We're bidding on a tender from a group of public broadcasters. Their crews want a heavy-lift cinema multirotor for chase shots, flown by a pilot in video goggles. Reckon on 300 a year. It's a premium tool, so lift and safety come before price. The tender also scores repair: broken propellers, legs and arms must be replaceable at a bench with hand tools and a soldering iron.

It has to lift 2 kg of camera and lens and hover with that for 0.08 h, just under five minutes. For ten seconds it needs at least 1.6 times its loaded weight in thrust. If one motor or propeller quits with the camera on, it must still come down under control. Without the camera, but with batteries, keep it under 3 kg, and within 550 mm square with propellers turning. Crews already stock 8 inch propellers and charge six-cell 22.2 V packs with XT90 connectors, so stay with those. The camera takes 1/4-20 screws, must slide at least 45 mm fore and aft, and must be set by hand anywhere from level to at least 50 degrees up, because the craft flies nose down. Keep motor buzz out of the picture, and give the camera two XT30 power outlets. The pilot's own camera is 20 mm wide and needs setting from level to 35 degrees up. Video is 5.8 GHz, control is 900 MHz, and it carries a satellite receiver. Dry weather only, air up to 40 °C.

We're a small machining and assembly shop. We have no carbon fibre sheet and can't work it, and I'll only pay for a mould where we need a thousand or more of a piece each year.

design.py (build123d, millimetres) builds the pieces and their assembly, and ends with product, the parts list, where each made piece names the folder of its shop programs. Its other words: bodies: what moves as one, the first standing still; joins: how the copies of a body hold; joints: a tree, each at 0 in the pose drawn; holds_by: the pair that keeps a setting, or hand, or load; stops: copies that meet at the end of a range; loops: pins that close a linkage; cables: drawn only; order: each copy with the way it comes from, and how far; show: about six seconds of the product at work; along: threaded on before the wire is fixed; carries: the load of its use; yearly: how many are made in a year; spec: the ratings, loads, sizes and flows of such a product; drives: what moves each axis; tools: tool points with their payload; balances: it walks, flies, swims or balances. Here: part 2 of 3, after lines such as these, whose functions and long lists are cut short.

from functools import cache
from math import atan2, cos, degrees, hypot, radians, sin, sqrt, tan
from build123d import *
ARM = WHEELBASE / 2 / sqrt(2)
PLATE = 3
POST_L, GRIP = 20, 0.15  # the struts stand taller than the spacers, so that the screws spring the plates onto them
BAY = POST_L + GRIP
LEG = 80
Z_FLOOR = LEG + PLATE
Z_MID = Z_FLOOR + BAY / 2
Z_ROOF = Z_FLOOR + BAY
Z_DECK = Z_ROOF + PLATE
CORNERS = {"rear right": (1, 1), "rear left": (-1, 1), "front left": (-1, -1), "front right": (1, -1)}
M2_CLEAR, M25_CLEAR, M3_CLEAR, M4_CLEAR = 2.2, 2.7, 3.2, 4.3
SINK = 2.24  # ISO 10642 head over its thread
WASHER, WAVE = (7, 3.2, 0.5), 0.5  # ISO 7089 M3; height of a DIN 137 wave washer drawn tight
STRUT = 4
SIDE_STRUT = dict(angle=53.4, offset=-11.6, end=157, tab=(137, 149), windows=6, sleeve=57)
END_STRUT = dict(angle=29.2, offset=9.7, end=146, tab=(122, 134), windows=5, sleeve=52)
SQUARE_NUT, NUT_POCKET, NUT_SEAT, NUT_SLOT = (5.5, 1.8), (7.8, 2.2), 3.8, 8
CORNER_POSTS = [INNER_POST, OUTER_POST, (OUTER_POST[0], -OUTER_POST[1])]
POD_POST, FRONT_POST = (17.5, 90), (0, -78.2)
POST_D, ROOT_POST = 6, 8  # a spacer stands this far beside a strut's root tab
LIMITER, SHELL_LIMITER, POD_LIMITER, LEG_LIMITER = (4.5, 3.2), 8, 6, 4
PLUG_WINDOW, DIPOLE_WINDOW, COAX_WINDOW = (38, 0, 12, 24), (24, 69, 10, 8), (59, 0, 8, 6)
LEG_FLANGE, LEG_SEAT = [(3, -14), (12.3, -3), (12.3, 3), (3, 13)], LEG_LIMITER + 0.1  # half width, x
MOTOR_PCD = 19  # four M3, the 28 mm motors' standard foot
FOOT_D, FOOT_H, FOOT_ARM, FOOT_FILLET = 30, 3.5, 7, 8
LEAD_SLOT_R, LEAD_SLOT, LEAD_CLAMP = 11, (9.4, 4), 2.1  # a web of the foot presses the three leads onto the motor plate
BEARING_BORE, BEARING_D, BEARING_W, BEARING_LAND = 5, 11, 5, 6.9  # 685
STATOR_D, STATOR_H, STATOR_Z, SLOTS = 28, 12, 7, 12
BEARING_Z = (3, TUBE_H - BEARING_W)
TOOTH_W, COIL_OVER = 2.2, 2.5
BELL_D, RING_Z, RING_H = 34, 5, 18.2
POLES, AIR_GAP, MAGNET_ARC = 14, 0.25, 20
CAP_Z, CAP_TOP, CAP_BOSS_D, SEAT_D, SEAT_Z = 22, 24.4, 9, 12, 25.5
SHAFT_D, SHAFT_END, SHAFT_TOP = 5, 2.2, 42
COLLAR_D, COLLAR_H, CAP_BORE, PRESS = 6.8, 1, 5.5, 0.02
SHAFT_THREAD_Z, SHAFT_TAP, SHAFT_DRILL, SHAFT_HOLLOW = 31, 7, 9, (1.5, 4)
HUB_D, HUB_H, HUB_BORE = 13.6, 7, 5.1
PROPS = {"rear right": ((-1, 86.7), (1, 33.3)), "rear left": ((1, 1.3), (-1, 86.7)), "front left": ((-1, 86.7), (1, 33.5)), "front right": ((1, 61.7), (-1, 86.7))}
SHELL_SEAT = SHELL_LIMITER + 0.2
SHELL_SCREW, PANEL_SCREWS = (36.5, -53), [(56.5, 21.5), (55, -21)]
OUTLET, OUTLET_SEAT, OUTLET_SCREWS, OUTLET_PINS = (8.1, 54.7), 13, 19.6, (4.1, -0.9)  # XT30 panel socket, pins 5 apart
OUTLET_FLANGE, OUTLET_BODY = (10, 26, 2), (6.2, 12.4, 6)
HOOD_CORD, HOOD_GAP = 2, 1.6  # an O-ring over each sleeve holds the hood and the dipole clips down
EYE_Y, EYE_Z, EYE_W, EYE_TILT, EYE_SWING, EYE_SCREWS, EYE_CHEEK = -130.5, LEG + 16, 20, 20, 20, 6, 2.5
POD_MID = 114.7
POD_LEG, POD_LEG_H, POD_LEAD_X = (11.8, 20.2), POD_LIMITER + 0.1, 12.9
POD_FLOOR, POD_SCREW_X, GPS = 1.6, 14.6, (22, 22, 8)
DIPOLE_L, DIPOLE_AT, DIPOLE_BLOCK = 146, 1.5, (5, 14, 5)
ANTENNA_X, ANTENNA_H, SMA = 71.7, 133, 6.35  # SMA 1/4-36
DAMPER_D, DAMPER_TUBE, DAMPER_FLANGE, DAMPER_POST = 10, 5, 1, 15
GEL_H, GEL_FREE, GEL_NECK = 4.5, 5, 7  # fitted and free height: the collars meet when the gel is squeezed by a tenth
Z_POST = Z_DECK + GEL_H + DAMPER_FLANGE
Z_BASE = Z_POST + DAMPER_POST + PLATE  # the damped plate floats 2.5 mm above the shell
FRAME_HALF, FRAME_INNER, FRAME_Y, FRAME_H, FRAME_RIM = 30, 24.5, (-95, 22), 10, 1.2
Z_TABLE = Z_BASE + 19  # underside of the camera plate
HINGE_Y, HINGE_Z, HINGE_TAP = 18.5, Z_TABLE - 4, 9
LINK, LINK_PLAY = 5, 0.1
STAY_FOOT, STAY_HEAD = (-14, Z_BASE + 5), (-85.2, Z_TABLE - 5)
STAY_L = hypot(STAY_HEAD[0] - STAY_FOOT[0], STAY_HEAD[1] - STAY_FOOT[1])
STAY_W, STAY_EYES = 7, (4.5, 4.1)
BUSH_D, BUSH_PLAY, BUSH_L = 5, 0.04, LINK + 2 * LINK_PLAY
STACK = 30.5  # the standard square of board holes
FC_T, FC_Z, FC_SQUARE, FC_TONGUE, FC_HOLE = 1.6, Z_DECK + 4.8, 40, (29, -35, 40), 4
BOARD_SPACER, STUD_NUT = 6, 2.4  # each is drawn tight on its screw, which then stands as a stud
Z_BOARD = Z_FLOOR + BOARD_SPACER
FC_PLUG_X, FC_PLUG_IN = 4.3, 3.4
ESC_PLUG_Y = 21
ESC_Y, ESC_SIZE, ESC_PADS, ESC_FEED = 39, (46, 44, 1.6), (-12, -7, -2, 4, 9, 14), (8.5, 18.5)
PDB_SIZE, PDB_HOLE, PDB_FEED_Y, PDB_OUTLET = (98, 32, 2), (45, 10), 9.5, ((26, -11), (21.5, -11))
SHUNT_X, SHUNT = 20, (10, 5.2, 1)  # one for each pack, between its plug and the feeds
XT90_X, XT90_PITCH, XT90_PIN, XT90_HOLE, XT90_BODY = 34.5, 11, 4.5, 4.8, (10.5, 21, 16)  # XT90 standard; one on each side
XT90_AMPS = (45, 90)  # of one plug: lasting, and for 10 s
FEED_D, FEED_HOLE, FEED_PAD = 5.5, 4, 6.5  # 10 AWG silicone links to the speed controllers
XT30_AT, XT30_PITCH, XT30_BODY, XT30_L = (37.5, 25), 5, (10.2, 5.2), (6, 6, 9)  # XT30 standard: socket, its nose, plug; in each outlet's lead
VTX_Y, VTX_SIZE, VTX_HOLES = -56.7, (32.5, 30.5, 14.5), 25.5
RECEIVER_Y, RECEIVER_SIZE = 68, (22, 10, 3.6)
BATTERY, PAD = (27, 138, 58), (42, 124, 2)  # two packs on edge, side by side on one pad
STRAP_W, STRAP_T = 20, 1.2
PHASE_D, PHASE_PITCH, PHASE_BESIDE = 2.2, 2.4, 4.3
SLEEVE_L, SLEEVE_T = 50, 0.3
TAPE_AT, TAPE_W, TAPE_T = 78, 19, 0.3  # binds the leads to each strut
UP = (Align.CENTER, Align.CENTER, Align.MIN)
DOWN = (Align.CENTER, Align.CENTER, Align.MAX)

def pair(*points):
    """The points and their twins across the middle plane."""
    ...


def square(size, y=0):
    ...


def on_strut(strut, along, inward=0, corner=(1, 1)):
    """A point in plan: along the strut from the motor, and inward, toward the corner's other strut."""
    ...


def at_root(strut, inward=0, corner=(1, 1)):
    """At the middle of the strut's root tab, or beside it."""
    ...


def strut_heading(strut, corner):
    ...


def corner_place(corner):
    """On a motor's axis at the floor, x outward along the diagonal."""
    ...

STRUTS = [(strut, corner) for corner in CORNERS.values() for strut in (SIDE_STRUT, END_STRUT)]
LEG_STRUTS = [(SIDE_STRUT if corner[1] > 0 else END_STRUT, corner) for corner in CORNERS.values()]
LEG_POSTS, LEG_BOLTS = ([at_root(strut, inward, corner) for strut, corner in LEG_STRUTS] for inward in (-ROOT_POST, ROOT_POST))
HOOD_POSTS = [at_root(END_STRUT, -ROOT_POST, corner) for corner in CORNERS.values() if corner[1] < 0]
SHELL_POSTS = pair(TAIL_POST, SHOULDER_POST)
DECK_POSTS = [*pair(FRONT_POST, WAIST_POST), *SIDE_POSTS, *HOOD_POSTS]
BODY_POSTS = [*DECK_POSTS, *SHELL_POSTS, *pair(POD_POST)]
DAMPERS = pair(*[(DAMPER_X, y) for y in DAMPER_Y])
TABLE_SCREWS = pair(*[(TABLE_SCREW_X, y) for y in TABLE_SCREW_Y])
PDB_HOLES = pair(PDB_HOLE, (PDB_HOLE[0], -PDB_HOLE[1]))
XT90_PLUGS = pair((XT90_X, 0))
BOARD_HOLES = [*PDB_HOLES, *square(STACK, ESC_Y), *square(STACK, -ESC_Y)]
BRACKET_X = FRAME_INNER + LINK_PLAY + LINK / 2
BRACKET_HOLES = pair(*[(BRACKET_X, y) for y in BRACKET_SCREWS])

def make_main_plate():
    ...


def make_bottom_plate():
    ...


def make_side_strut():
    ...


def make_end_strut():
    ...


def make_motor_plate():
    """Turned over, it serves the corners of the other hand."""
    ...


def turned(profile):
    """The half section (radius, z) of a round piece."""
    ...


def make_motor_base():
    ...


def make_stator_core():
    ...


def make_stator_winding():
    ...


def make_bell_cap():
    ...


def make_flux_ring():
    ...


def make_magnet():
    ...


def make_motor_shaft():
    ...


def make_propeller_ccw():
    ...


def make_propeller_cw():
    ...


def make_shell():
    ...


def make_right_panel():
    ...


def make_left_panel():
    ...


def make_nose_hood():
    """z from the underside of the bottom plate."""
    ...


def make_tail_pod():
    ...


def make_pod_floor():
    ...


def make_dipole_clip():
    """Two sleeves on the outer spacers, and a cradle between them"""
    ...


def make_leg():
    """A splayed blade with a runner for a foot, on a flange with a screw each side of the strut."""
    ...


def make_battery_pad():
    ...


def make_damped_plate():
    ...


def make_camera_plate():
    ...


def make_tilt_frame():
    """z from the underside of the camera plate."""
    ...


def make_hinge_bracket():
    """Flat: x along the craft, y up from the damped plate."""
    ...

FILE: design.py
def make_tilt_stay():
    with BuildPart() as stay:
        with BuildSketch() as outline:
            with Locations((STAY_L / 2, 0)):
                Rectangle(STAY_L, STAY_W)
            for x, radius in zip((0, STAY_L), STAY_EYES):
                with Locations((x, 0)):
                    Circle(radius)
            fillet([v for v in outline.vertices() if abs(abs(v.Y) - STAY_W / 2) < 0.01], 5)
            Circle(BUSH_D / 2, mode=Mode.SUBTRACT)
            with Locations((STAY_L, 0)):
                Circle(4 / 2, mode=Mode.SUBTRACT)
        extrude(amount=LINK)
    return stay.part


def make_pivot_bush():
    with BuildPart() as bush:
        Cylinder((BUSH_D - BUSH_PLAY) / 2, BUSH_L, align=UP)
        chamfer(bush.edges().group_by(Axis.Z)[-1], 0.2)
        Cylinder(M3_CLEAR / 2, BUSH_L, align=UP, mode=Mode.SUBTRACT)
    return bush.part


# ================================================================ boards
def make_flight_controller():
    with BuildPart() as board:
        with BuildSketch() as outline:
            RectangleRounded(FC_SQUARE, FC_SQUARE, 4.5)
            with Locations((0, sum(FC_TONGUE[1:]) / 2)):
                RectangleRounded(FC_TONGUE[0], FC_TONGUE[2] - FC_TONGUE[1], 2)
            fillet([v for v in outline.vertices() if abs(abs(v.X) - FC_TONGUE[0] / 2) < 0.01 and abs(abs(v.Y) - FC_SQUARE / 2) < 0.01], 0.9)
            with Locations(*square(STACK)):
                Circle(FC_HOLE / 2, mode=Mode.SUBTRACT)
        extrude(amount=FC_T)
    return board.part


def make_power_board():
    with BuildPart() as board:
        with BuildSketch():
            RectangleRounded(*PDB_SIZE[:2], 3)
            with Locations(*PDB_HOLES):
                Circle(M3_CLEAR / 2, mode=Mode.SUBTRACT)
            with Locations(*XT90_PLUGS), GridLocations(0, XT90_PITCH, 1, 2):
                Circle(XT90_HOLE / 2, mode=Mode.SUBTRACT)
        extrude(amount=PDB_SIZE[2])
    return board.part


# ================================================================ bought parts
@cache
def make_screw(head, d, length):
    """ISO 4762 cap, ISO 7380 button, ISO 10642 countersunk, or a pan-head thread-forming screw."""
    r = d / 2
    cap = {2: 3.8, 3: 5.5, 4: 7}.get(d, 0) / 2
    top, key = {
        "cap": ([(r, 0), (cap, 0), (cap, 0.9 * d), (cap - 0.1 * d, d), (0, d)], 0.8 * d),
        "button": ([(r, 0), (0.95 * d, 0), (0.95 * d, 0.1 * d), (0.75 * d, 0.38 * d), (0.45 * d, 0.55 * d), (0, 0.55 * d)], 2 * d / 3),
        "sunk": ([(r, r - SINK * r), (SINK * r, 0), (0, 0)], 2 * d / 3),
        "forming": ([(r, 0), (0.95 * d, 0), (0.95 * d, 0.48 * d), (0.62 * d, 0.83 * d), (0, 0.83 * d)], 0.6 * d),
    }[head]
    point = (0.1 * d, 0.8 * d) if head == "forming" else (0.38 * d, 0.12 * d)
    section = turned([(0, -length), (point[0], -length), (r, point[1] - length), *top])
    with BuildPart() as screw:
        revolve(section, Axis.Z)
        with BuildSketch(Plane.XY.offset(top[-1][1])):
            RegularPolygon(key / 2, 6, major_radius=False)
        extrude(amount=-0.4 * d, mode=Mode.SUBTRACT)
    return screw.part


@cache
def make_sleeve(outside, bore, length):
    """A spacer, a washer or a bearing's ring; a bearing's balls and shields are left out"""
    with BuildPart() as sleeve:
        Cylinder(outside / 2, length, align=UP)
        Cylinder(bore / 2, length, align=UP, mode=Mode.SUBTRACT)
    return sleeve.part


def make_nut(d, flats, hexagon, height, flange=0):
    with BuildPart() as nut:
        with BuildSketch():
            RegularPolygon(flats / 2, 6, major_radius=False)
        extrude(amount=hexagon)
        if height > hexagon:
            Cylinder(0.47 * flats, height, align=UP)
            fillet(nut.edges().group_by(Axis.Z)[-1], 0.1 * flats)
        if flange:
            Cylinder(flange / 2, 1, align=UP)
            with Locations((0, 0, 1)):
                Cone(flange / 2, 0.47 * flats, 1, align=UP)
        Cylinder(d / 2, height, align=UP, mode=Mode.SUBTRACT)
    return nut.part


def make_o_ring(bore, cord):
    with BuildPart() as ring:
        Torus((bore + cord) / 2, cord / 2)
    return ring.part


def make_square_nut():
    with BuildPart() as nut:
        Box(SQUARE_NUT[0], *SQUARE_NUT, align=UP)
        Cylinder(3 / 2, SQUARE_NUT[1], align=UP, mode=Mode.SUBTRACT)
    return nut.part


def make_damper_gel():
    """z from the middle of the main plate."""
    bore, face = DAMPER_TUBE / 2, PLATE / 2
    section = turned([(bore, 0), (GEL_NECK / 2, 0), (GEL_NECK / 2, face), (DAMPER_D / 2, face), (DAMPER_D / 2, face + GEL_FREE), (bore, face + GEL_FREE)])
    with BuildPart() as gel:
        revolve(section, Axis.Z)
    return gel.part


def make_damper_collar():
    """z from the middle of the main plate, where the two collars of a damper meet."""
    bore, under, top = M3_CLEAR / 2, PLATE / 2 + GEL_H, PLATE / 2 + GEL_H + DAMPER_FLANGE
    section = turned([(bore, 0), (DAMPER_TUBE / 2, 0), (DAMPER_TUBE / 2, under), (DAMPER_D / 2, under), (DAMPER_D / 2, top), (bore, top)])
    with BuildPart() as collar:
        revolve(section, Axis.Z)
    return collar.part


def make_grommet():
    low = FC_Z - Z_DECK - STUD_NUT
    section = turned([(1.5, 0), (3, 0), (3, low), (FC_HOLE / 2, low), (FC_HOLE / 2, low + FC_T), (3, low + FC_T), (3, low + FC_T + 2), (1.5, low + FC_T + 2)])
    with BuildPart() as grommet:
        revolve(section, Axis.Z)
    return grommet.part


def make_speed_controller():
    """Board with 24 transistors underneath; the battery and signal leads come from -y, the motor leads from both sides."""
    with BuildPart() as esc:
        with BuildSketch():
            RectangleRounded(*ESC_SIZE[:2], 3)
            with Locations(*square(STACK)):
                Circle(M3_CLEAR / 2, mode=Mode.SUBTRACT)
        extrude(amount=ESC_SIZE[2])
        with GridLocations(6.8, 5.8, 6, 4):
            Box(6, 5, 1, align=DOWN)
        with Locations((0, ESC_PLUG_Y - ESC_Y, ESC_SIZE[2])):
            Box(9.5, 4, 4, align=UP)
    return esc.part


def make_heat_sink():
    with BuildPart() as sink:
        with Locations((0, 0, ESC_SIZE[2])):
            Box(34, 20, 6, align=UP)
        with Locations((0, 0, ESC_SIZE[2] + 2)), GridLocations(3.3, 0, 10, 1):
            Box(2.1, 20, 4, align=UP, mode=Mode.SUBTRACT)
    return sink.part


def make_capacitor():
    with BuildPart() as can:
        with Locations((0, 16.2, ESC_SIZE[2] + 5)):
            Cylinder(5, 21, rotation=(0, 90, 0))
        fillet(can.edges().filter_by(GeomType.CIRCLE), 0.6)
        with Locations((0, 16.2, ESC_SIZE[2])):
            Box(16, 4, 1, align=UP)
    return can.part


def make_xt90_plug():
    """Hangs under the power board, mouth down."""
    with BuildPart() as plug:
        with BuildSketch():
            RectangleRounded(*XT90_BODY[:2], 2)
        extrude(amount=-XT90_BODY[2])
        with BuildSketch(Plane.XY.offset(-XT90_BODY[2])):
            RectangleRounded(XT90_BODY[0] - 2, XT90_BODY[1] - 2, 1)
        extrude(amount=10, mode=Mode.SUBTRACT)
        with Locations((0, 0, PDB_SIZE[2] + 1.5)), GridLocations(0, XT90_PITCH, 1, 2):
            Cylinder(XT90_PIN / 2, XT90_BODY[2] + 1.5, align=DOWN)
    return plug.part


def make_xt90_socket():
    """z from the mouth of the plug that it sits in."""
    with BuildPart() as socket:
        with BuildSketch():
            RectangleRounded(*XT90_BODY[:2], 2)
        extrude(amount=-14)
        with BuildSketch():
            RectangleRounded(XT90_BODY[0] - 2.2, XT90_BODY[1] - 2.2, 1)
        extrude(amount=9.8)
        with GridLocations(0, XT90_PITCH, 1, 2):
            Cylinder(XT90_PIN / 2, 10, align=UP, mode=Mode.SUBTRACT)
    return socket.part


def xt30_section(inset=0.0):
    """Two corners are cut off, so that it mates one way only."""
    with BuildSketch() as section:
        Rectangle(XT30_BODY[0] - 2 * inset, XT30_BODY[1] - 2 * inset)
        chamfer(section.vertices().group_by(Axis.X)[0], 1.5 - inset / 2)
    return section.sketch


def make_xt30_socket():
    """z from the mouth of the plug that it sits in."""
    body, nose = xt30_section(), xt30_section(0.8 - PRESS)
    with BuildPart() as socket:
        extrude(body, amount=-XT30_L[0])
        extrude(nose, amount=XT30_L[1])
    return socket.part


def make_xt30_plug():
    """Its two pins are left out"""
    body, mouth = xt30_section(), xt30_section(0.8)
    with BuildPart() as plug:
        extrude(body, amount=XT30_L[2])
        extrude(mouth, amount=XT30_L[1], mode=Mode.SUBTRACT)
    return plug.part


def make_outlet():
    with BuildPart() as outlet:
        with BuildSketch() as flange:
            Rectangle(*OUTLET_FLANGE[:2])
            chamfer(flange.vertices(), 2)
            with GridLocations(0, OUTLET_SCREWS, 1, 2):
                Circle(2.4 / 2, mode=Mode.SUBTRACT)
        extrude(amount=OUTLET_FLANGE[2])
        Box(*OUTLET_BODY, align=DOWN)
        Box(8, 14.6, 4.5, align=UP)
        with Locations(*[(0, y) for y in OUTLET_PINS]):
            Cylinder(1.6, 20, mode=Mode.SUBTRACT)
    return outlet.part


def make_video_unit():
    with BuildPart() as unit:
        with BuildSketch():
            RectangleRounded(*VTX_SIZE[:2], 2)
        extrude(amount=VTX_SIZE[2])
        chamfer(unit.edges().group_by(Axis.Z)[-1], 1)
        with Locations(*square(VTX_HOLES)):
            Cylinder(2 / 2, 4, align=UP, mode=Mode.SUBTRACT)
    return unit.part


def make_pilot_camera():
    """Looks along -y from its pivot."""
    with BuildPart() as camera:
        with Locations((0, 0.5, 0)):
            Box(EYE_W, 10, EYE_W)
        chamfer(camera.edges().filter_by(Axis.Y), 1.5)
        with BuildSketch(Plane.XZ):
            Circle(6)
        extrude(amount=12)
        chamfer(camera.edges().group_by(Axis.Y)[0], 0.8)
        for side in (1, -1):
            with Locations(*[Plane((side * EYE_W / 2, 0, z), z_dir=(-side, 0, 0)) for z in (0, -EYE_SCREWS)]):
                Cylinder(2 / 2, 3.2, align=UP, mode=Mode.SUBTRACT)
    return camera.part


def make_lens_ring():
    with BuildPart() as ring:
        with BuildSketch(Plane.XZ.offset(6.5)):
            Circle(9.3)
            Circle(6, mode=Mode.SUBTRACT)
        extrude(amount=3)
        chamfer(ring.edges().group_by(Axis.Y)[0].sort_by(SortBy.RADIUS)[-1], 1.2)
    return ring.part


def make_block(wide, long, high, edge):
    """A receiver, a shunt or the battery in its shrink sleeve."""
    with BuildPart() as block:
        Box(wide, long, high, align=UP)
        fillet(block.edges().filter_by(Axis.Y), edge)
    return block.part


def make_strap():
    """Round both packs; z from their underside."""
    wide, high = 2 * BATTERY[0], BATTERY[2] + PAD[2] + PLATE
    with BuildPart() as strap:
        with BuildSketch(Plane.XZ):
            with Locations((0, high / 2)):
                RectangleRounded(wide + 2 * STRAP_T, high + 2 * STRAP_T, 0.5 + STRAP_T)
                RectangleRounded(wide, high, 0.5, mode=Mode.SUBTRACT)
        extrude(amount=STRAP_W / 2, both=True)
        with Locations((8, 0, -STRAP_T)):
            Box(10, STRAP_W + 4, 2.5, align=DOWN)  # buckle
    return strap.part


def make_lead_sleeve():
    """Round a motor's three leads, which lie one above the other."""
    with BuildPart() as sleeve:
        with BuildSketch(Plane.XZ):
            SlotCenterToCenter(2 * PHASE_PITCH, PHASE_D + 2 * SLEEVE_T, rotation=90)
            SlotCenterToCenter(2 * PHASE_PITCH, PHASE_D, rotation=90, mode=Mode.SUBTRACT)
        extrude(amount=SLEEVE_L / 2, both=True)
    return sleeve.part


def make_lead_tape():
    """Round a strut and the sleeve on its +x side."""
    with BuildPart() as tape:
        with BuildSketch(Plane.XZ):
            leads = PHASE_BESIDE + PHASE_D / 2 + SLEEVE_T
            wrapped = Polygon((-STRUT / 2, -BAY / 2), (STRUT / 2, -BAY / 2), (leads, -4), (leads, 4), (STRUT / 2, BAY / 2), (-STRUT / 2, BAY / 2), align=None)
            offset(amount=TAPE_T)
            add(wrapped, mode=Mode.SUBTRACT)
        extrude(amount=TAPE_W / 2, both=True)
    return tape.part


def make_dipole():
    with BuildPart() as dipole:
        Box(*DIPOLE_BLOCK)
        Cylinder(0.6, DIPOLE_L - 4, rotation=(90, 0, 0))
        with BuildSketch():
            with GridLocations(0, DIPOLE_L - 11, 1, 2):
                RectangleRounded(3.2, 11, 1.5)
            split(bisect_by=Plane.YZ)
        revolve(axis=Axis.Y)
    return dipole.part


def make_antenna_socket():
    """Right-angle SMA bulkhead jack; z from the underside of the plate, its lead leaves along +x."""
    with BuildPart() as socket:
        with BuildSketch():
            RegularPolygon(4, 6, major_radius=False)
        extrude(amount=-2)
        Box(6, 6, BAY / 2 + 3, align=DOWN)
        Cylinder(SMA / 2, 11.4, align=UP)
    return socket.part


def make_antenna_coupling():
    with BuildPart() as coupling:
        Cylinder(6.3, 12, align=UP)
        chamfer(coupling.edges().group_by(Axis.Z)[-1], 1.2)
        Cylinder(SMA / 2, 6, align=UP, mode=Mode.SUBTRACT)
    return coupling.part


def make_antenna():
    """z from the main plate."""
    with BuildPart() as antenna:
        with BuildSketch(Plane.XY.offset(ANTENNA_H - 36)):
            RegularPolygon(5, 4)
        with BuildSketch(Plane.XY.offset(ANTENNA_H - 28)):
            RegularPolygon(10.5, 4)
        with BuildSketch(Plane.XY.offset(ANTENNA_H)):
            RegularPolygon(10.5, 4)
        loft(ruled=True)
        for angle in range(0, 360, 90):
            split(bisect_by=Plane((4.8, 0, ANTENNA_H), z_dir=(1, 0, 0.7)).moved(Rot(0, 0, angle)), keep=Keep.BOTTOM)
        with Locations((0, 0, 14.4)):
            Cylinder(3, ANTENNA_H - 45, align=UP)
    return antenna.part


# ================================================================ places
FLIP = Rot(180, 0, 0)
SIDES = (1, -1)
MOTORS = [corner_place(c) * place for c in CORNERS.values() for place in (Pos(0, 0, Z_DECK), Pos(0, 0, LEG) * FLIP)]
ROTORS = [f"{name} {level}" for name in CORNERS for level in ("upper", "lower")]
HANDS = [hand for name in CORNERS for hand, _ in PROPS[name]]
Z_HUBS = (Z_DECK + SEAT_Z + HUB_H / 2, LEG - SEAT_Z - HUB_H / 2)
PROP_PLACES = [Pos(x * ARM, y * ARM, z) * Rot(0, 0, angle) for name, (x, y) in CORNERS.items() for z, (_, angle) in zip(Z_HUBS, PROPS[name])]
PLATE_PLACES = [corner_place(c) * (Pos(0, 0, z) if c[0] == c[1] else Pos(0, 0, z + PLATE) * FLIP) for c in CORNERS.values() for z in (Z_ROOF, LEG)]
POST_PLACES = [corner_place(c) * Pos(*post) for c in CORNERS.values() for post in CORNER_POSTS]
CLIP_PLACES = [corner_place(c) * Pos(0, 0, Z_MID) for c in CORNERS.values() if c[1] > 0]
ESC_PLACES = [Pos(0, side * ESC_Y, Z_BOARD) * Rot(0, 0, 90 - 90 * side) for side in SIDES]
ROOT_PLACES = [Pos(*at_root(strut, 0, corner)) * Rot(0, 0, strut_heading(strut, corner)) for strut, corner in STRUTS]
LEG_PLACES = [Pos(*at_root(strut, 0, corner), LEG) * Rot(0, 0, strut_heading(strut, corner) + 180) for strut, corner in LEG_STRUTS]
LEG_SCREWS = [*LEG_POSTS, *LEG_BOLTS]
GEL_PLACES = [Pos(x, y, Z_ROOF + PLATE / 2) * turn for turn in (Rot(0, 0, 0), FLIP) for x, y in DAMPERS]
XT30_PLACES = [Pos(side * XT30_AT[0], XT30_AT[1], Z_DECK + XT30_BODY[1] / 2) * Rot(-90, 0, 90 - 90 * side) for side in SIDES]
OUTLET_PLACES = [Pos(x, y, Z_DECK + OUTLET_SEAT) for x, y in pair(OUTLET)]
EYE = Pos(0, EYE_Y, EYE_Z) * Rot(-EYE_TILT, 0, 0)
Z_BATTERY = LEG - PAD[2] - BATTERY[2]
Z_XT90 = Z_BOARD - XT90_BODY[2]
Z_ESC = Z_BOARD + ESC_SIZE[2]
Z_PDB = Z_BOARD + PDB_SIZE[2]
STAY_ANGLE = degrees(atan2(STAY_HEAD[1] - STAY_FOOT[1], STAY_HEAD[0] - STAY_FOOT[0]))


def strut_place(strut, corner):
    return Pos(*on_strut(strut, 0, 0, corner), Z_MID) * Rot(0, 0, strut_heading(strut, corner)) * Rot(90, 0, 0) * Pos(0, 0, -STRUT / 2)


def beside_strut(strut, corner, along, inward=0):
    """A place at half the strut's height, x inward."""
    middle, beside = (Vector(*on_strut(strut, along, inward + step, corner), Z_MID) for step in (0, 1))
    return Plane(middle, x_dir=beside - middle, z_dir=(0, 0, 1)).location


def outward(side, x, y, z):
    """A place on that side whose z points away from the middle."""
    return Pos(side * x, y, z) * Rot(0, side * 90, 0)


def upright(x, y, z):
    """For a flat piece of the mount, LINK thick, that stands along the craft with its middle at x."""
    return Pos(x - LINK / 2, y, z) * Plane.YZ.location


if __name__ == "__main__":
    main_plate, bottom_plate, motor_plate = make_main_plate(), make_bottom_plate(), make_motor_plate()
    side_strut, end_strut, leg, battery_pad = make_side_strut(), make_end_strut(), make_leg(), make_battery_pad()
    motor_base, stator_core, stator_winding = make_motor_base(), make_stator_core(), make_stator_winding()
    bell_cap, flux_ring, magnet, motor_shaft = make_bell_cap(), make_flux_ring(), make_magnet(), make_motor_shaft()
    propeller_ccw, propeller_cw = make_propeller_ccw(), make_propeller_cw()
    shell, right_panel, left_panel, nose_hood = make_shell(), make_right_panel(), make_left_panel(), make_nose_hood()
    tail_pod, pod_floor, dipole_clip = make_tail_pod(), make_pod_floor(), make_dipole_clip()
    damped_plate, camera_plate, tilt_frame = make_damped_plate(), make_camera_plate(), make_tilt_frame()
    hinge_bracket, tilt_stay, pivot_bush = make_hinge_bracket(), make_tilt_stay(), make_pivot_bush()
    flight_controller, power_board = make_flight_controller(), make_power_board()
    outer_ring, inner_ring = make_sleeve(BEARING_D, BEARING_LAND + 0.1, BEARING_W), make_sleeve(BEARING_LAND, BEARING_BORE, BEARING_W)
    o_ring, grommet, strap = make_o_ring(SHAFT_D, 1), make_grommet(), make_strap()
    damper_gel, damper_collar, square_nut, lead_sleeve = make_damper_gel(), make_damper_collar(), make_square_nut(), make_lead_sleeve()
    xt30_socket, xt30_plug = make_xt30_socket(), make_xt30_plug()
    xt90_socket, xt90_plug, battery = make_xt90_socket(), make_xt90_plug(), make_block(*BATTERY, 3)
    prop_nut, lock_nut, sma_nut = make_nut(5, 8, 4.6, 7, 11.8), make_nut(3, 5.5, 2.4, 4), make_nut(SMA, 8, 2, 2)

    speed_controller, heat_sink, capacitor = make_speed_controller(), make_heat_sink(), make_capacitor()
    outlet, dipole, antenna, antenna_coupling, antenna_socket = make_outlet(), make_dipole(), make_antenna(), make_antenna_coupling(), make_antenna_socket()
    hood_ring, stud_nut, lead_tape = make_o_ring(POST_D, HOOD_CORD), make_nut(3, 5.5, STUD_NUT, STUD_NUT), make_lead_tape()
    deck = Pos(0, 0, Z_DECK)

    assembly = Compound(children=[
        Pos(0, 0, LEG) * bottom_plate,  # Bottom plate-1
        Pos(0, 0, Z_ROOF) * main_plate,  # Main plate-1
        *[strut_place(SIDE_STRUT, c) * side_strut for c in CORNERS.values()],  # Side strut
        *[strut_place(END_STRUT, c) * end_strut for c in CORNERS.values()],  # End strut
        *[place * Pos(0, 0, Z_FLOOR + NUT_SEAT) * square_nut for place in ROOT_PLACES],  # Strut nut
        *[place * Pos(0, 0, LEG) * FLIP * make_sleeve(*WASHER) for place in ROOT_PLACES],  # Strut washer
        *[place * Pos(0, 0, LEG - WASHER[2]) * FLIP * make_screw("button", 3, 10) for place in ROOT_PLACES],  # Strut screw
        *[beside_strut(strut, c, strut["sleeve"] + SLEEVE_L / 2, PHASE_BESIDE) * lead_sleeve for strut, c in STRUTS],  # Lead sleeve
        *[beside_strut(strut, c, TAPE_AT) * lead_tape for strut, c in STRUTS],  # Lead tape
        *[place * motor_plate for place in PLATE_PLACES],  # Motor plate
        *[place * Pos(0, 0, Z_FLOOR) * make_sleeve(POST_D, 3, POST_L) for place in POST_PLACES],  # Spacer
        *[Pos(x, y, Z_FLOOR) * make_sleeve(POST_D, 3, POST_L) for x, y in BODY_POSTS],  # Spacer
        *[place * deck * make_screw("button", 3, 10) for place in POST_PLACES],  # Upper screw
        *[Pos(x, y, Z_DECK) * make_screw("button", 3, 10) for x, y in DECK_POSTS],  # Upper screw
        *[place * Pos(0, 0, LEG) * FLIP * make_screw("button", 3, 10) for place in POST_PLACES],  # Lower screw
        *[Pos(x, y, LEG) * FLIP * make_screw("button", 3, 10) for x, y in BODY_POSTS if (x, y) not in LEG_POSTS],  # Lower screw
        *[place * leg for place in LEG_PLACES],  # Leg
        *[Pos(x, y, LEG) * FLIP * make_sleeve(*LIMITER, LEG_LIMITER) for x, y in LEG_SCREWS],  # Leg limiter
        *[Pos(x, y, LEG - LEG_SEAT) * FLIP * make_sleeve(*WASHER) for x, y in LEG_SCREWS],  # Leg washer
        *[Pos(x, y, LEG - LEG_SEAT - WASHER[2]) * FLIP * make_screw("cap", 3, 16) for x, y in LEG_SCREWS],  # Leg screw
        *[Pos(x, y, Z_FLOOR) * lock_nut for x, y in LEG_BOLTS],  # Leg nut
        *[m * motor_base for m in MOTORS],  # Motor base
        *[m * stator_core for m in MOTORS],  # Stator core
        *[m * stator_winding for m in MOTORS],  # Stator winding
        *[m * Pos(0, 0, z) * outer_ring for m in MOTORS for z in BEARING_Z],  # Bearing outer ring
        *[m * Pos(0, 0, z) * inner_ring for m in MOTORS for z in BEARING_Z],  # Bearing inner ring
        *[m * motor_shaft for m in MOTORS],  # Motor shaft
        *[m * bell_cap for m in MOTORS],  # Bell cap
        *[m * flux_ring for m in MOTORS],  # Flux ring
        *[m * Rot(0, 0, k * 360 / POLES) * magnet for m in MOTORS for k in range(POLES)],  # Magnet
        *[m * Pos(0, 0, (SHAFT_END + BEARING_Z[0]) / 2) * o_ring for m in MOTORS],  # Preload ring
        *[m * Pos(0, 0, SHAFT_END - WASHER[2]) * make_sleeve(*WASHER) for m in MOTORS],  # Shaft washer
        *[m * Pos(0, 0, SHAFT_END - WASHER[2]) * FLIP * make_screw("button", 3, 6) for m in MOTORS],  # Shaft screw
        *[m * Rot(0, 0, 45 + 90 * k) * Pos(MOTOR_PCD / 2, 0, -PLATE) * FLIP * make_screw("cap", 3, 6) for m in MOTORS for k in range(4)],  # Motor screw
        *[place * propeller_ccw for place, hand in zip(PROP_PLACES, HANDS) if hand > 0],  # Propeller CCW
        *[place * propeller_cw for place, hand in zip(PROP_PLACES, HANDS) if hand < 0],  # Propeller CW
        *[m * Pos(0, 0, SEAT_Z + HUB_H) * prop_nut for m in MOTORS],  # Propeller nut
        deck * shell,  # Shell-1
        deck * right_panel,  # Right panel-1
        deck * left_panel,  # Left panel-1
        *[Pos(x, y, Z_DECK) * make_sleeve(*LIMITER, SHELL_LIMITER) for x, y in SHELL_POSTS],  # Limiter
        *[Pos(x, y, Z_DECK + SHELL_SEAT) * make_screw("cap", 3, 16) for x, y in SHELL_POSTS],  # Shell screw
        *[Pos(x, y, Z_ROOF) * FLIP * make_screw("forming", 2.9, 9.5) for x, y in pair(SHELL_SCREW, *PANEL_SCREWS)],  # Cover screw
        *[place * outlet for place in OUTLET_PLACES],  # Outlet
        *[place * Pos(0, y, -OUTLET_BODY[2] - 2) * make_sleeve(3.2, 2, OUTLET_BODY[2] + 6.2) for place in OUTLET_PLACES for y in OUTLET_PINS],  # Outlet contact
        *[place * Pos(0, s * OUTLET_SCREWS / 2, OUTLET_FLANGE[2]) * make_screw("forming", 2.2, 6.5) for place in OUTLET_PLACES for s in SIDES],  # Outlet screw
        *[place * xt30_socket for place in XT30_PLACES],  # Outlet lead socket
        *[place * xt30_plug for place in XT30_PLACES],  # Outlet lead plug
        Pos(0, 0, LEG) * nose_hood,  # Nose hood-1
        *[Pos(x, y, Z_ROOF - HOOD_GAP / 2) * hood_ring for x, y in HOOD_POSTS],  # Hood ring
        EYE * make_pilot_camera(),  # Pilot camera-1
        EYE * make_lens_ring(),  # Lens ring-1
        *[EYE * outward(s, EYE_W / 2 + EYE_CHEEK, 0, z) * make_screw("cap", 2, 5) for s in SIDES for z in (0, -EYE_SCREWS)],  # Camera screw
        deck * tail_pod,  # Tail pod-1
        deck * pod_floor,  # Pod floor-1
        Pos(0, POD_MID, Z_DECK) * make_block(*GPS, 0.5),  # Satellite receiver-1
        *[Pos(s * POD_SCREW_X, POD_MID, Z_DECK - POD_FLOOR) * FLIP * make_screw("forming", 2.2, 6.5) for s in SIDES],  # Pod floor screw
        *[Pos(x, y, Z_DECK) * make_sleeve(*LIMITER, POD_LIMITER) for x, y in pair(POD_POST)],  # Pod limiter
        *[Pos(x, y, Z_DECK + POD_LEG_H) * make_sleeve(*WASHER) for x, y in pair(POD_POST)],  # Pod washer
        *[Pos(x, y, Z_DECK + POD_LEG_H + WASHER[2]) * make_screw("button", 3, 16) for x, y in pair(POD_POST)],  # Pod screw
        *[place * dipole_clip for place in CLIP_PLACES],  # Dipole clip
        *[place * Pos(x, y, (BAY - HOOD_GAP) / 2) * hood_ring for place in CLIP_PLACES for x, y in CORNER_POSTS[1:]],  # Clip ring
        *[place * Pos(DIPOLE_AT, 0) * dipole for place in CLIP_PLACES],  # Dipole
        *[Pos(s * ANTENNA_X, 0, Z_ROOF) * Rot(0, 0, 90 + 90 * s) * antenna_socket for s in SIDES],  # Antenna socket
        *[Pos(s * ANTENNA_X, 0, Z_DECK) * sma_nut for s in SIDES],  # Antenna nut
        *[Pos(s * ANTENNA_X, 0, Z_DECK + 2.4) * antenna_coupling for s in SIDES],  # Antenna coupling
        *[Pos(s * ANTENNA_X, 0, Z_DECK) * antenna for s in SIDES],  # Antenna
        *[place * damper_gel for place in GEL_PLACES],  # Damper gel
        *[place * damper_collar for place in GEL_PLACES],  # Damper collar
        *[Pos(x, y, Z_POST) * make_sleeve(POST_D, 3, DAMPER_POST) for x, y in DAMPERS],  # Damper post
        *[Pos(x, y, Z_ROOF - GEL_H - DAMPER_FLANGE) * FLIP * make_screw("button", 3, 20) for x, y in DAMPERS],  # Damper lower screw
        *[Pos(x, y, Z_BASE) * make_screw("sunk", 3, 8) for x, y in DAMPERS],  # Damper upper screw
        Pos(0, 0, Z_BASE) * damped_plate,  # Damped plate-1
        *[upright(s * BRACKET_X, 0, Z_BASE) * hinge_bracket for s in SIDES],  # Hinge bracket
        *[Pos(x, y, Z_BASE - PLATE) * FLIP * make_screw("button", 3, 10) for x, y in BRACKET_HOLES],  # Bracket screw
        *[upright(s * (FRAME_INNER - LINK / 2), *STAY_FOOT) * Rot(0, 0, STAY_ANGLE) * tilt_stay for s in SIDES],  # Tilt stay
        *[outward(s, FRAME_INNER + LINK_PLAY - BUSH_L, *STAY_FOOT) * pivot_bush for s in SIDES],  # Pivot bush
        *[outward(s, FRAME_INNER, HINGE_Y, HINGE_Z) * pivot_bush for s in SIDES],  # Pivot bush
        *[outward(s, FRAME_INNER + LINK_PLAY - BUSH_L, *STAY_FOOT) * FLIP * make_screw("button", 3, 10) for s in SIDES],  # Stay screw
        *[outward(s, FRAME_INNER + BUSH_L, HINGE_Y, HINGE_Z) * make_screw("button", 3, 12) for s in SIDES],  # Hinge screw
        *[outward(s, FRAME_HALF, *STAY_HEAD) * make_sleeve(9, M4_CLEAR, 0.8) for s in SIDES],  # Clamp washer
        *[outward(s, FRAME_HALF + 0.8, *STAY_HEAD) * make_sleeve(9, M4_CLEAR, WAVE) for s in SIDES],  # Clamp lock washer
        *[outward(s, FRAME_HALF + 0.8 + WAVE, *STAY_HEAD) * make_screw("cap", 4, 12) for s in SIDES],  # Clamp screw
        Pos(0, 0, Z_TABLE) * tilt_frame,  # Tilt frame-1
        Pos(0, 0, Z_TABLE) * camera_plate,  # Camera plate-1
        *[Pos(x, y, Z_TABLE + PLATE) * make_screw("sunk", 2.5, 8) for x, y in TABLE_SCREWS],  # Camera plate screw
        Pos(0, 0, FC_Z) * flight_controller,  # Flight controller-1
        *[Pos(x, y, Z_DECK) * stud_nut for x, y in square(STACK)],  # Stud nut
        *[Pos(x, y, Z_DECK + STUD_NUT) * grommet for x, y in square(STACK)],  # Grommet
        *[Pos(x, y, Z_ROOF) * FLIP * make_screw("button", 3, 16) for x, y in square(STACK)],  # Controller screw
        Pos(0, 0, Z_BOARD) * power_board,  # Power board-1
        *[Pos(s * SHUNT_X, 0, Z_PDB) * make_block(*SHUNT, 0.2) for s in SIDES],  # Current shunt
        *[place * speed_controller for place in ESC_PLACES],  # Speed controller
        *[place * heat_sink for place in ESC_PLACES],  # Heat sink
        *[place * capacitor for place in ESC_PLACES],  # Capacitor
        *[Pos(x, y, Z_FLOOR) * make_sleeve(POST_D, 3, BOARD_SPACER) for x, y in BOARD_HOLES],  # Board spacer
        *[Pos(x, y, LEG) * FLIP * make_screw("sunk", 3, 16) for x, y in BOARD_HOLES],  # Board screw
        *[Pos(x, y, Z_PDB if (x, y) in PDB_HOLES else Z_ESC) * lock_nut for x, y in BOARD_HOLES],  # Board nut
        *[Pos(x, y, FC_Z + FC_T + 2) * lock_nut for x, y in square(STACK)],  # Board nut
        Pos(0, VTX_Y, Z_DECK) * make_video_unit(),  # Video transmitter-1
        *[Pos(x, y, Z_ROOF) * FLIP * make_screw("cap", 2, 6) for x, y in square(VTX_HOLES, VTX_Y)],  # Transmitter screw
        Pos(0, RECEIVER_Y, Z_DECK) * make_block(*RECEIVER_SIZE, 0.5),  # Radio receiver-1
        *[Pos(x, y, Z_BOARD) * xt90_plug for x, y in XT90_PLUGS],  # Battery plug
        *[Pos(x, y, Z_XT90) * xt90_socket for x, y in XT90_PLUGS],  # Battery socket
        Pos(0, 0, LEG - PAD[2]) * battery_pad,  # Battery pad-1
        *[Pos(s * BATTERY[0] / 2, 0, Z_BATTERY) * battery for s in SIDES],  # Battery
        *[Pos(0, s * ESC_Y, Z_BATTERY) * strap for s in SIDES],  # Battery strap
    ])


# ================================================================ harness
def lead(d, finish, points, first, last, end_body="frame", held=None):
    """A cable through the points, which leaves the first and reaches the last in the directions given; held: its direction at other points, by their number."""
    spots = [Vector(p) for p in points]
    ways = [Vector(first), *[(c - b).normalized() + (b - a).normalized() for a, b, c in zip(spots, spots[1:], spots[2:])], Vector(last)]
    ways = [(held or {}).get(k, way) for k, way in enumerate(ways)]
    bodies = ["frame"] * (len(spots) - 1) + [end_body]
    return {"d": d, "finish": finish, "through": [[b, [round(v, 2) for v in p], [round(v, 3) for v in w.normalized()]] for b, p, w in zip(bodies, spots, ways)]}


def on_deck(side, *points):
    """Points whose z is given from the top of the main plate, for the right (1) or the left side."""
    return [(side * x, y, Z_DECK + z) for x, y, z in points]


def phase_lead(corner, upper, k):
    """From the winding, under the foot's web and over the motor plate; the upper motor's three follow the end strut, the lower motor's the side strut."""
    strut, up = (END_STRUT, 1) if upper else (SIDE_STRUT, -1)
    face, lying, across = Z_MID + up * (BAY / 2 + PLATE), PHASE_D / 2, (1 - k) * PHASE_PITCH
    run, pad, hand = Z_MID + up * (1 - k) * PHASE_PITCH, ESC_Y + ESC_PADS[5 - k if upper else k], up * corner[0] * corner[1]
    out = [(LEAD_SLOT_R - 1.5, 0, STATOR_Z - COIL_OVER - lying), (FOOT_D / 2 - 2, 0.6, lying), (BELL_D / 2 + 1, 2.9, lying), (24, 6.5, lying), (29, 9, lying)]
    points = [(corner_place(corner) * Pos(-r, hand * (across + aside), face + up * z)).position for r, aside, z in out]
    start, end = strut["sleeve"], strut["sleeve"] + SLEEVE_L
    along = [(start - 10, PHASE_BESIDE + k * 1.8, run + up * (4 + k / 2)), (start, PHASE_BESIDE, run), (end, PHASE_BESIDE, run)]
    fan = [(35 + 2 * k, 82 - 2 * k, run), (31.5, pad + 10, run)] if upper else [(62.5 - 2 * k, 29 + 2.4 * k, run), (42, pad - k, Z_MID)]
    points += [Vector(*on_strut(strut, s, w, corner), z) for s, w, z in along]
    held = {1: points[2] - points[1], 6: points[7] - points[6], 7: points[7] - points[6]}  # flat under the web, straight in the sleeve
    points += [(corner[0] * x, corner[1] * y, z) for x, y, z in (*fan, (ESC_SIZE[0] / 2 - 2.5, pad, Z_ESC + lying))]
    return lead(PHASE_D, "black rubber", points, points[1] - points[0] - Vector(0, 0, up * 2.5), (-corner[0], 0, 0), held=held)


def dipole_lead(side):
    """Along the end strut, up through the deck, and in a loop to the receiver."""
    corner, end = (side, 1), (corner_place((side, 1)) * Pos(DIPOLE_AT - DIPOLE_BLOCK[0] / 2, 0, Z_MID)).position
    run = [Vector(*on_strut(END_STRUT, s, w, corner), z) for s, w, z in ((94, 2.7, Z_ROOF - 4), (34, 2.7, Z_ROOF - 4), (16, 9, Z_MID + 1))]
    x, y = DIPOLE_WINDOW[:2]
    loop = on_deck(side, (RECEIVER_SIZE[0] / 2 - 3, RECEIVER_Y + RECEIVER_SIZE[1] / 2, 2), (10, 79, 4.5), (16, 82, 5), (21, 77, 3.5),
                   (x - 1.5, y + 1.5, -1), (x + 3, y - 1, -6.5), (33, 77, -7), (42, 87.5, -7))
    return lead(1.1, "black plastic", [*loop, *run, end], (0, 1, 0), (side, 1, 0), held={len(loop) + k: run[1] - run[0] for k in (0, 1)})


def antenna_lead(side):
    """From the jack up through the deck, and under panel and shell to the transmitter."""
    x, y = COAX_WINDOW[:2]
    points = [(side * (ANTENNA_X - 3), y, Z_MID), *on_deck(side, (x + 2.5, y, -9), (x, y, -2), (x - 5, y + 0.5, 2), (48, y - 1.5, 2),
                                                            (46, -9, 2), (44, -24, 3), (33, -40, 5), (VTX_SIZE[0] / 2, -51, 7))]
    return lead(1.4, "grey plastic", points, (-side, 0, 0), (-side, 0, 0))


def throttle_lead(side):
    """The rear speed controller's goes to the right, the front one's to the left: up through the deck and back to the flight controller's edge."""
    plug = FC_Z - Z_DECK - 1.5
    points = on_deck(side, (0, ESC_PLUG_Y - 2, Z_ESC + 2 - Z_DECK), (3, 11, -9.5), (12, 8.5, -6.5), (22, 8, -10.5), (34, 8, -12),
                     (PLUG_WINDOW[0] + 3, 5, -4.5), (36, 1, plug), (FC_SQUARE / 2, 0, plug))
    return lead(2.5, "grey rubber", [(x, side * y, z) for x, y, z in points], (0, -side, 0), (-side, 0, 0))


def outlet_leads(side, pole):
    """From the power board to the XT30 socket on the deck; and, sleeved in black, from the plug to the outlet, with a loop that lets the shell be lifted 50 mm."""
    finish, pin, high = ("red rubber", "black rubber")[pole], XT30_AT[0] + XT30_PITCH * (0.5 - pole), XT30_BODY[1] / 2
    bay = ([(29.5, -11, -9), (37, -10.5, -4)], [(25, -11.5, -8.5), (33, -10, -4)])[pole]
    slack = ([(38.5, 52, 3), (34.5, 69.5, 5), (26.5, 71.5, 6), (18, 62, 6)], [(35.5, 50, 6), (34.5, 63, 8), (26.5, 64.5, 9), (18.5, 56.5, 7)])[pole]
    rise = on_deck(side, (*PDB_OUTLET[pole], Z_PDB - Z_DECK), *bay, (pin, -7, 5), (pin, 3, 9), (pin, XT30_AT[1] - XT30_L[0], high))
    loop = on_deck(side, (pin, XT30_AT[1] + XT30_L[2], high), *slack, (OUTLET[0] + 1.6, OUTLET[1] + OUTLET_PINS[pole], OUTLET_SEAT - OUTLET_BODY[2] - 1))
    return [lead(1.8, finish, rise, (0, 0, 1), (0, 1, 0)), lead(1.8, "black rubber", loop, (0, 1, 0), (-side, 0, 0))]


def battery_lead(side, pole):
    """Both packs' leads are equally long, so that they share the current evenly."""
    y, bend = XT90_PITCH * (0.5 - pole), 19.5 + 6.5 * pole
    z = Z_XT90 - 14 - bend
    points = [(XT90_X, y, z + bend), (XT90_X, y + bend, z), (XT90_X - 0.5, 42, z), (BATTERY[0], 63, z)]
    return lead(6.5, ("red rubber", "black rubber")[pole], [(side * p[0], *p[1:]) for p in points], (0, 0, -1), (-0.8 * side, 0.6, 0), held={1: Vector(0, 1, 0)})


def feed_lead(side, pole):
    x = side * ESC_FEED[0] * (1 - 2 * pole)
    points = [(x, side * PDB_FEED_Y, Z_PDB + FEED_D / 2), (x, side * (ESC_Y - ESC_FEED[1]), Z_ESC + FEED_D / 2)]
    return lead(FEED_D, ("red rubber", "black rubber")[pole], points, (0, side, 0), (0, side, 0))


FC_TOP = FC_Z + FC_T - Z_DECK
EYE_BACK = EYE * Pos(0, 5.5, 0)
CABLES = [
    *[phase_lead(corner, upper, k) for corner in CORNERS.values() for upper in (True, False) for k in range(3)],
    *[battery_lead(side, pole) for side in SIDES for pole in (0, 1)],
    *[feed_lead(side, pole) for side in SIDES for pole in (0, 1)],
    *[cable for side in SIDES for pole in (0, 1) for cable in outlet_leads(side, pole)],
    *[dipole_lead(side) for side in SIDES],
    *[antenna_lead(side) for side in SIDES],
    *[throttle_lead(side) for side in SIDES],
    # both packs' currents, from the power board up through the left plug window to the flight controller's edge
    lead(1.6, "grey rubber", on_deck(-1, (24, 6, Z_PDB - Z_DECK), (27, 7, -9), (36, 8, -1.5), (31, 8.5, FC_Z - Z_DECK - 1.5),
                                     (FC_SQUARE / 2, 8.5, FC_Z - Z_DECK - 1.5)), (0, 0, 1), (1, 0, 0)),
    # video, in a loop from its upright socket; radio receiver; satellite receiver; pilot camera
    lead(2, "grey rubber", on_deck(1, (0, FC_TONGUE[1] + FC_PLUG_IN, FC_TOP + 4.3), (0, -31.5, 19.5), (2.5, -23.5, 26), (5.5, -17.5, 20),
                                   (8, -24, 12), (9, VTX_Y + VTX_SIZE[1] / 2, 11.5)), (0, 0, 1), (0, -1, 0)),
    lead(1.6, "grey rubber", on_deck(-1, (FC_PLUG_X, FC_TONGUE[2] - 1, FC_TOP + 1.5), (2.5, 47, 6), (2, 55, 1.5), (2, RECEIVER_Y - RECEIVER_SIZE[1] / 2, 2)), (0, 1, 0), (0, 1, 0)),
    lead(1.6, "grey rubber", on_deck(1, (FC_PLUG_X, FC_TONGUE[2] - 1, FC_TOP + 1.5), (2.5, 47, 6.5), (2, 60, 5.5), (7, 69, 6), (POD_LEAD_X, 77.5, 3), (POD_LEAD_X, 86, 1.2),
                                     (POD_LEAD_X, 100, 1.2), (GPS[0] / 2, 107, 1.2)), (0, 1, 0), (-0.6, 0.8, 0)),
    lead(1.8, "black rubber", [(0, VTX_Y - VTX_SIZE[1] / 2, Z_DECK + 5), (0, -92, Z_DECK + 4), (0, -104, Z_DECK - 3), (0, -112, EYE_Z - 4), EYE_BACK.position],
         (0, -1, 0), (0, -cos(radians(EYE_TILT)), sin(radians(EYE_TILT))), "pilot camera"),
]


# ================================================================ product
def copies(name, count, first=1):
    return [f"{name}-{k}" for k in range(first, first + count)]


def of_motor(name, motor, each=1):
    return copies(name, each, motor * each + 1)


def put(names, way=None, travel=30, **more):
    return {"put": [names] if isinstance(names, str) else names, **({"from": list(way), "travel": travel} if way else {}), **more}


def thread(d, pitch, start, end, male=False):
    return {"male": male, "d": d, "pitch": pitch, "from": list(start), "to": list(end)}


def made(name, material, finish, *threads):
    return {name: {"folder": name.lower().replace(" ", "_"), "material": material, "finish": finish, **({"threads": list(threads)} if threads else {})}}


def bought(name, unit, material, finish, grams, *threads, **more):
    return {name: {"bought": unit, "material": material, "finish": finish, "grams": grams, **({"threads": list(threads)} if threads else {}), **more}}


def propeller(motor):
    return f"Propeller {'CCW' if HANDS[motor] > 0 else 'CW'}-{HANDS[:motor + 1].count(HANDS[motor])}"


ABOVE, BELOW, RIGHT, LEFT = (0, 0, 1), (0, 0, -1), (1, 0, 0), (-1, 0, 0)
N_CORNER, N_DECK, N_SHELL, N_DAMPER = len(POST_PLACES), len(DECK_POSTS), len(SHELL_POSTS), len(DAMPERS)


def motor_steps(m):
    out, back = (BELOW, ABOVE) if m % 2 else (ABOVE, BELOW)
    outer, inner = of_motor("Bearing outer ring", m, 2), of_motor("Bearing inner ring", m, 2)
    # The magnets are pushed in by a jig. The glued bell is balanced to G6.3 on its own shaft, with putty inside the skirt
    bell = [put(of_motor("Motor shaft", m)), put(of_motor("Bell cap", m), out), put(of_motor("Flux ring", m), back, 45), put(of_motor("Magnet", m, POLES), back)]
    # A tube through the empty foot backs the top bearing's inner ring as the shaft goes in; the foot's bearing is then pushed on
    # by its inner ring, with the shaft's stud on the anvil, so that no balls carry the push
    motor = [put(of_motor("Motor base", m)), put([outer[1], inner[1]], out),
             put(of_motor("Stator core", m) + of_motor("Stator winding", m), out), put(f"@{ROTORS[m]} bell", out), put([outer[0], inner[0]], back),
             *[put(of_motor(name, m), back, 15) for name in ("Preload ring", "Shaft washer", "Shaft screw")],
             put(of_motor("Motor plate", m), back, 15), put(of_motor("Motor screw", m, 4), back, 15)]
    return [{"group": f"{ROTORS[m]} bell", "steps": bell}, {"group": f"{ROTORS[m]} motor", "steps": motor}]


def corner_steps(c):
    name = list(CORNERS)[c]
    aerial = [put(f"Dipole clip-{c + 1}", ABOVE), put(copies("Clip ring", 2, 2 * c + 1), ABOVE), put(f"Dipole-{c + 1}", ABOVE)] if CORNERS[name][1] > 0 else []
    nuts = [put(f"Strut nut-{k + 1}", ROOT_PLACES[k].y_axis.direction, 8) for k in (2 * c, 2 * c + 1)]
    steps = [put(f"@{name} lower motor"), put(copies("Spacer", 3, 3 * c + 1), ABOVE), put(copies("Lower screw", 3, 3 * c + 1), BELOW, 45),
             put([f"Side strut-{c + 1}", f"End strut-{c + 1}"], ABOVE), *aerial, put(f"@{name} upper motor", ABOVE), put(copies("Upper screw", 3, 3 * c + 1), ABOVE, 45),
             put(copies("Lead sleeve", 2, 2 * c + 1), ABOVE), put(copies("Lead tape", 2, 2 * c + 1), in_place="wound"), *nuts]
    return [*motor_steps(2 * c), *motor_steps(2 * c + 1), {"group": f"{name} arm", "steps": steps}]


def bracket_steps(k, inside):
    return {"group": f"bracket {k}", "steps": [put(f"Hinge bracket-{k}"), *[put(f"{name}-{k}", inside, 15) for name in ("Tilt stay", "Pivot bush", "Stay screw")]]}


ORDER = [
    *[step for c in range(4) for step in corner_steps(c)],
    bracket_steps(1, LEFT), bracket_steps(2, RIGHT),
    {"group": "table", "steps": [put("Tilt frame-1"), put("Camera plate-1", ABOVE), put(copies("Camera plate screw", 4), ABOVE)]},
    {"group": "mount", "steps": [
        put("Damped plate-1"), put(copies("Damper post", N_DAMPER), BELOW), put(copies("Damper upper screw", N_DAMPER), ABOVE),
        put("@bracket 1", ABOVE), put("@bracket 2", ABOVE), put(copies("Bracket screw", len(BRACKET_HOLES)), BELOW), put("@table", ABOVE),
        *[put(name, way, 20) for k, way in ((1, RIGHT), (2, LEFT)) for name in (f"Pivot bush-{k + 2}", f"Hinge screw-{k}", f"Clamp washer-{k}", f"Clamp lock washer-{k}", f"Clamp screw-{k}")]]},
    {"group": "pod", "steps": [put("Tail pod-1"), put("Satellite receiver-1", BELOW), put("Pod floor-1", BELOW), put(copies("Pod floor screw", 2), BELOW)]},
    {"group": "cover", "steps": [put("Shell-1"), *[put([f"Outlet-{k + 1}", *copies("Outlet contact", 2, 2 * k + 1)], ABOVE) for k in range(2)], put(copies("Outlet screw", 4), ABOVE)]},
    {"group": "controller", "steps": [put("Flight controller-1"), put(copies("Grommet", 4), ABOVE, 10)]},
    {"group": "nose", "steps": [put("Nose hood-1"), put(["Pilot camera-1", "Lens ring-1"], (0, -1, 0)), put(copies("Camera screw", 2), RIGHT), put(copies("Camera screw", 2, 3), LEFT)]},
    # The video antennas' leads are laid and plugged on the deck, before its panels go on
    {"group": "deck", "steps": [
        put("Main plate-1"), *[put(copies(name, N_DAMPER, first), way, 15) for name in ("Damper gel", "Damper collar") for first, way in ((1, ABOVE), (N_DAMPER + 1, BELOW))],
        put(copies("Controller screw", 4), BELOW), put(copies("Stud nut", 4), ABOVE), put("@controller", ABOVE), put(copies("Board nut", 4, len(BOARD_HOLES) + 1), ABOVE),
        put("Video transmitter-1", ABOVE), put(copies("Transmitter screw", 4), BELOW), put("Radio receiver-1", ABOVE),
        put(copies("Antenna socket", 2), BELOW), put(copies("Antenna nut", 2), ABOVE), put(["Right panel-1", "Left panel-1"], ABOVE), put(copies("Cover screw", 4, 3), BELOW)]},
    {"group": "power", "steps": [put("Power board-1"), put(copies("Current shunt", 2), ABOVE), put(copies("Battery plug", 2), BELOW)]},
    put("Bottom plate-1"), put(copies("Board screw", len(BOARD_HOLES)), BELOW), put(copies("Board spacer", len(BOARD_HOLES)), ABOVE), put("@power", ABOVE),
    *[put([f"{part}-{k}" for part in ("Speed controller", "Heat sink", "Capacitor")], ABOVE) for k in (1, 2)],
    put(copies("Board nut", len(BOARD_HOLES)), ABOVE), put("Battery pad-1", BELOW),
    # Each arm is screwed down before the next; then the motor leads are soldered, with the bay open
    *[step for c, name in enumerate(CORNERS) for step in (put(f"@{name} arm", ABOVE, 40), *[put(copies(part, 2, 2 * c + 1), BELOW) for part in ("Strut washer", "Strut screw")])],
    put(copies("Spacer", len(BODY_POSTS), N_CORNER + 1), ABOVE), put(copies("Lower screw", len(BODY_POSTS) - len(LEG_POSTS), N_CORNER + 1), BELOW),
    put(copies("Leg", 4), BELOW), *[put(copies(name, len(LEG_SCREWS)), BELOW) for name in ("Leg limiter", "Leg washer", "Leg screw")], put(copies("Leg nut", 4), ABOVE),
    # The free ends of the throttle, pack current, outlet and dipole leads come up through the deck's windows, and are plugged from above before shell and mount go on
    put("@nose", ABOVE, 50), put(copies("Hood ring", 2), ABOVE), put("@deck", ABOVE, 70), put(copies("Upper screw", N_DECK, N_CORNER + 1), ABOVE),
    put("@pod", ABOVE), *[put(copies(name, 2), ABOVE) for name in ("Pod limiter", "Pod washer", "Pod screw")],
    put(copies("Outlet lead socket", 2), ABOVE), put(copies("Outlet lead plug", 2), (0, 1, 0), 10),
    put("@cover", ABOVE), put(copies("Limiter", N_SHELL), ABOVE), put(copies("Shell screw", N_SHELL), ABOVE), put(copies("Cover screw", 2), BELOW, 45),
    put("@mount", ABOVE, 40), put(copies("Damper lower screw", N_DAMPER), BELOW, 45),
    *[put([f"Antenna coupling-{k}", f"Antenna-{k}"], ABOVE) for k in (1, 2)],
    *[put(pack, BELOW, 70) for pack in copies("Battery", 2)], put(copies("Battery strap", 2), in_place="threaded"), put(copies("Battery socket", 2), BELOW, 60),
    # Each propeller is balanced on a mandrel before it is fitted
    *[put(names, way) for first, way in ((0, ABOVE), (1, BELOW))
      for names in ([propeller(m) for m in range(first, 8, 2)], [f"Propeller nut-{m + 1}" for m in range(first, 8, 2)])],
]

LAMINATE, ALLOY, CARBON, BLACK = "phenolic laminate", "aluminium 7075-T6", "#363638 plastic", "#1b1b1c plastic"
STATOR = "wound stator 2812 for a brushless outrunner motor, 12 slots, 1150 rpm/V, 45 A"
CONTROLLER = "four-channel brushless speed controller, 6S, 4 x 80 A, with heat sink and 1000 uF 35 V capacitor"
CAMERA = "digital FPV camera, 20 mm wide, O3 class"
ANTENNA = "5.8 GHz video antenna, 130 mm, SMA"
XT30 = "XT30 panel socket, 15 A"
XT90_RATING = f"{XT90_AMPS[0]} A, {XT90_AMPS[1]} A burst"

# A screw in a metal thread takes medium thread lock, unless it has a wave washer
SCREWS = {"Upper screw": "ISO7380 M3x10", "Lower screw": "ISO7380 M3x10", "Leg screw": "ISO4762 M3x16", "Shaft screw": "ISO7380 M3x6", "Shaft washer": "ISO7089 M3",
          "Motor screw": "ISO4762 M3x6", "Shell screw": "ISO4762 M3x16", "Cover screw": "TAPPING 2.9x9.5", "Outlet screw": "TAPPING 2.2x6.5",
          "Camera screw": "ISO4762 M2x5", "Pod floor screw": "TAPPING 2.2x6.5", "Pod screw": "ISO7380 M3x16", "Damper lower screw": "ISO7380 M3x20",
          "Damper upper screw": "ISO10642 M3x8", "Bracket screw": "ISO7380 M3x10", "Stay screw": "ISO7380 M3x10", "Hinge screw": "ISO7380 M3x12",
          "Clamp washer": "ISO7089 M4", "Clamp screw": "ISO4762 M4x12", "Camera plate screw": "ISO10642 M2.5x8", "Controller screw": "ISO7380 M3x16",
          "Board screw": "ISO10642 M3x16", "Board nut": "ISO10511 M3", "Transmitter screw": "ISO4762 M2x6",
          "Bearing outer ring": "BEARING 685", "Bearing inner ring": "BEARING 685", "Preload ring": "ORING 5x1", "Hood ring": "ORING 6x2",
          "Leg washer": "ISO7089 M3", "Pod washer": "ISO7089 M3", "Clamp lock washer": "DIN137 M4", "Stud nut": "ISO4032 M3",
          "Leg nut": "ISO10511 M3", "Strut screw": "ISO7380 M3x10", "Strut washer": "ISO7089 M3", "Clip ring": "ORING 6x2"}
FOOT_HOLES = [(MOTOR_PCD / 2 * cos(radians(a)), MOTOR_PCD / 2 * sin(radians(a))) for a in range(45, 360, 90)]
TORQUE_PER_AMP, AMPS, RPM = 0.0083, (30, 45), 19000
PAYLOAD = 2

product = {
    "name": "Coaxial eight-motor cinema multirotor",
    "yearly": 300,
    "pieces": {
        **{k: v for name in ("Bottom plate", "Main plate", "Side strut", "End strut", "Motor plate", "Damped plate", "Camera plate") for k, v in made(name, LAMINATE, CARBON).items()},
        **{k: v for name in ("Shell", "Tail pod", "Pod floor", "Dipole clip") for k, v in made(name, "PA12", BLACK).items()},
        **{k: v for name in ("Right panel", "Left panel") for k, v in made(name, "PA12", "#3c3c3e plastic").items()},
        **made("Nose hood", "PA12", "#262627 plastic"),
        **made("Leg", "PA6-GF30", BLACK),
        **made("Propeller CCW", "PA6-GF30", BLACK),
        **made("Propeller CW", "PA6-GF30", BLACK),
        **made("Motor base", ALLOY, "black anodised", *[thread(3, 0.5, (x, y, 0), (x, y, FOOT_H)) for x, y in FOOT_HOLES]),
        **made("Bell cap", ALLOY, "dark grey anodised"),
        **made("Flux ring", "mild steel S235", "blackened steel"),
        **made("Motor shaft", "stainless steel 420", "stainless steel", thread(SHAFT_D, 0.8, (0, 0, SHAFT_THREAD_Z), (0, 0, SHAFT_TOP), True),
               thread(3, 0.5, (0, 0, SHAFT_END), (0, 0, SHAFT_END + SHAFT_TAP))),
        **made("Tilt frame", "aluminium 6061-T6", "dark grey anodised"),
        **made("Hinge bracket", ALLOY, "dark grey anodised"),
        **made("Tilt stay", ALLOY, "dark grey anodised"),
        **made("Pivot bush", "brass C360", "brass"),
        **made("Battery pad", "rubber EPDM", "black rubber"),
        **made("Flight controller", "FR4", BLACK),
        **made("Power board", "FR4", BLACK),
        **{name: {"bought": size} for name, size in SCREWS.items()},
        **bought("Spacer", "aluminium round spacer M3 x 20, threaded, outside 6", "aluminium", "black anodised", 1.21, thread(3, 0.5, (0, 0, 0), (0, 0, POST_L))),
        **bought("Board spacer", "aluminium round spacer M3 x 6, threaded, outside 6", "aluminium", "plain aluminium", 0.36, thread(3, 0.5, (0, 0, 0), (0, 0, BOARD_SPACER))),
        **bought("Stator core", STATOR, "silicon steel", "dark grey paint", 23),
        **bought("Stator winding", STATOR, "copper", "#2e2018 plastic", 19),
        **bought("Magnet", "arc magnet N52SH, 12 x 5.2 x 1.2", "neodymium", "nickel", 0.58),
        **bought("Propeller nut", "flanged nylon-insert lock nut M5, DIN 6926", "steel", "zinc steel", 2.4, thread(5, 0.8, (0, 0, 0), (0, 0, 7))),
        **bought("Outlet", XT30, "nylon", BLACK, 1.3),
        **bought("Outlet contact", XT30, "brass", "nickel", 0.5),
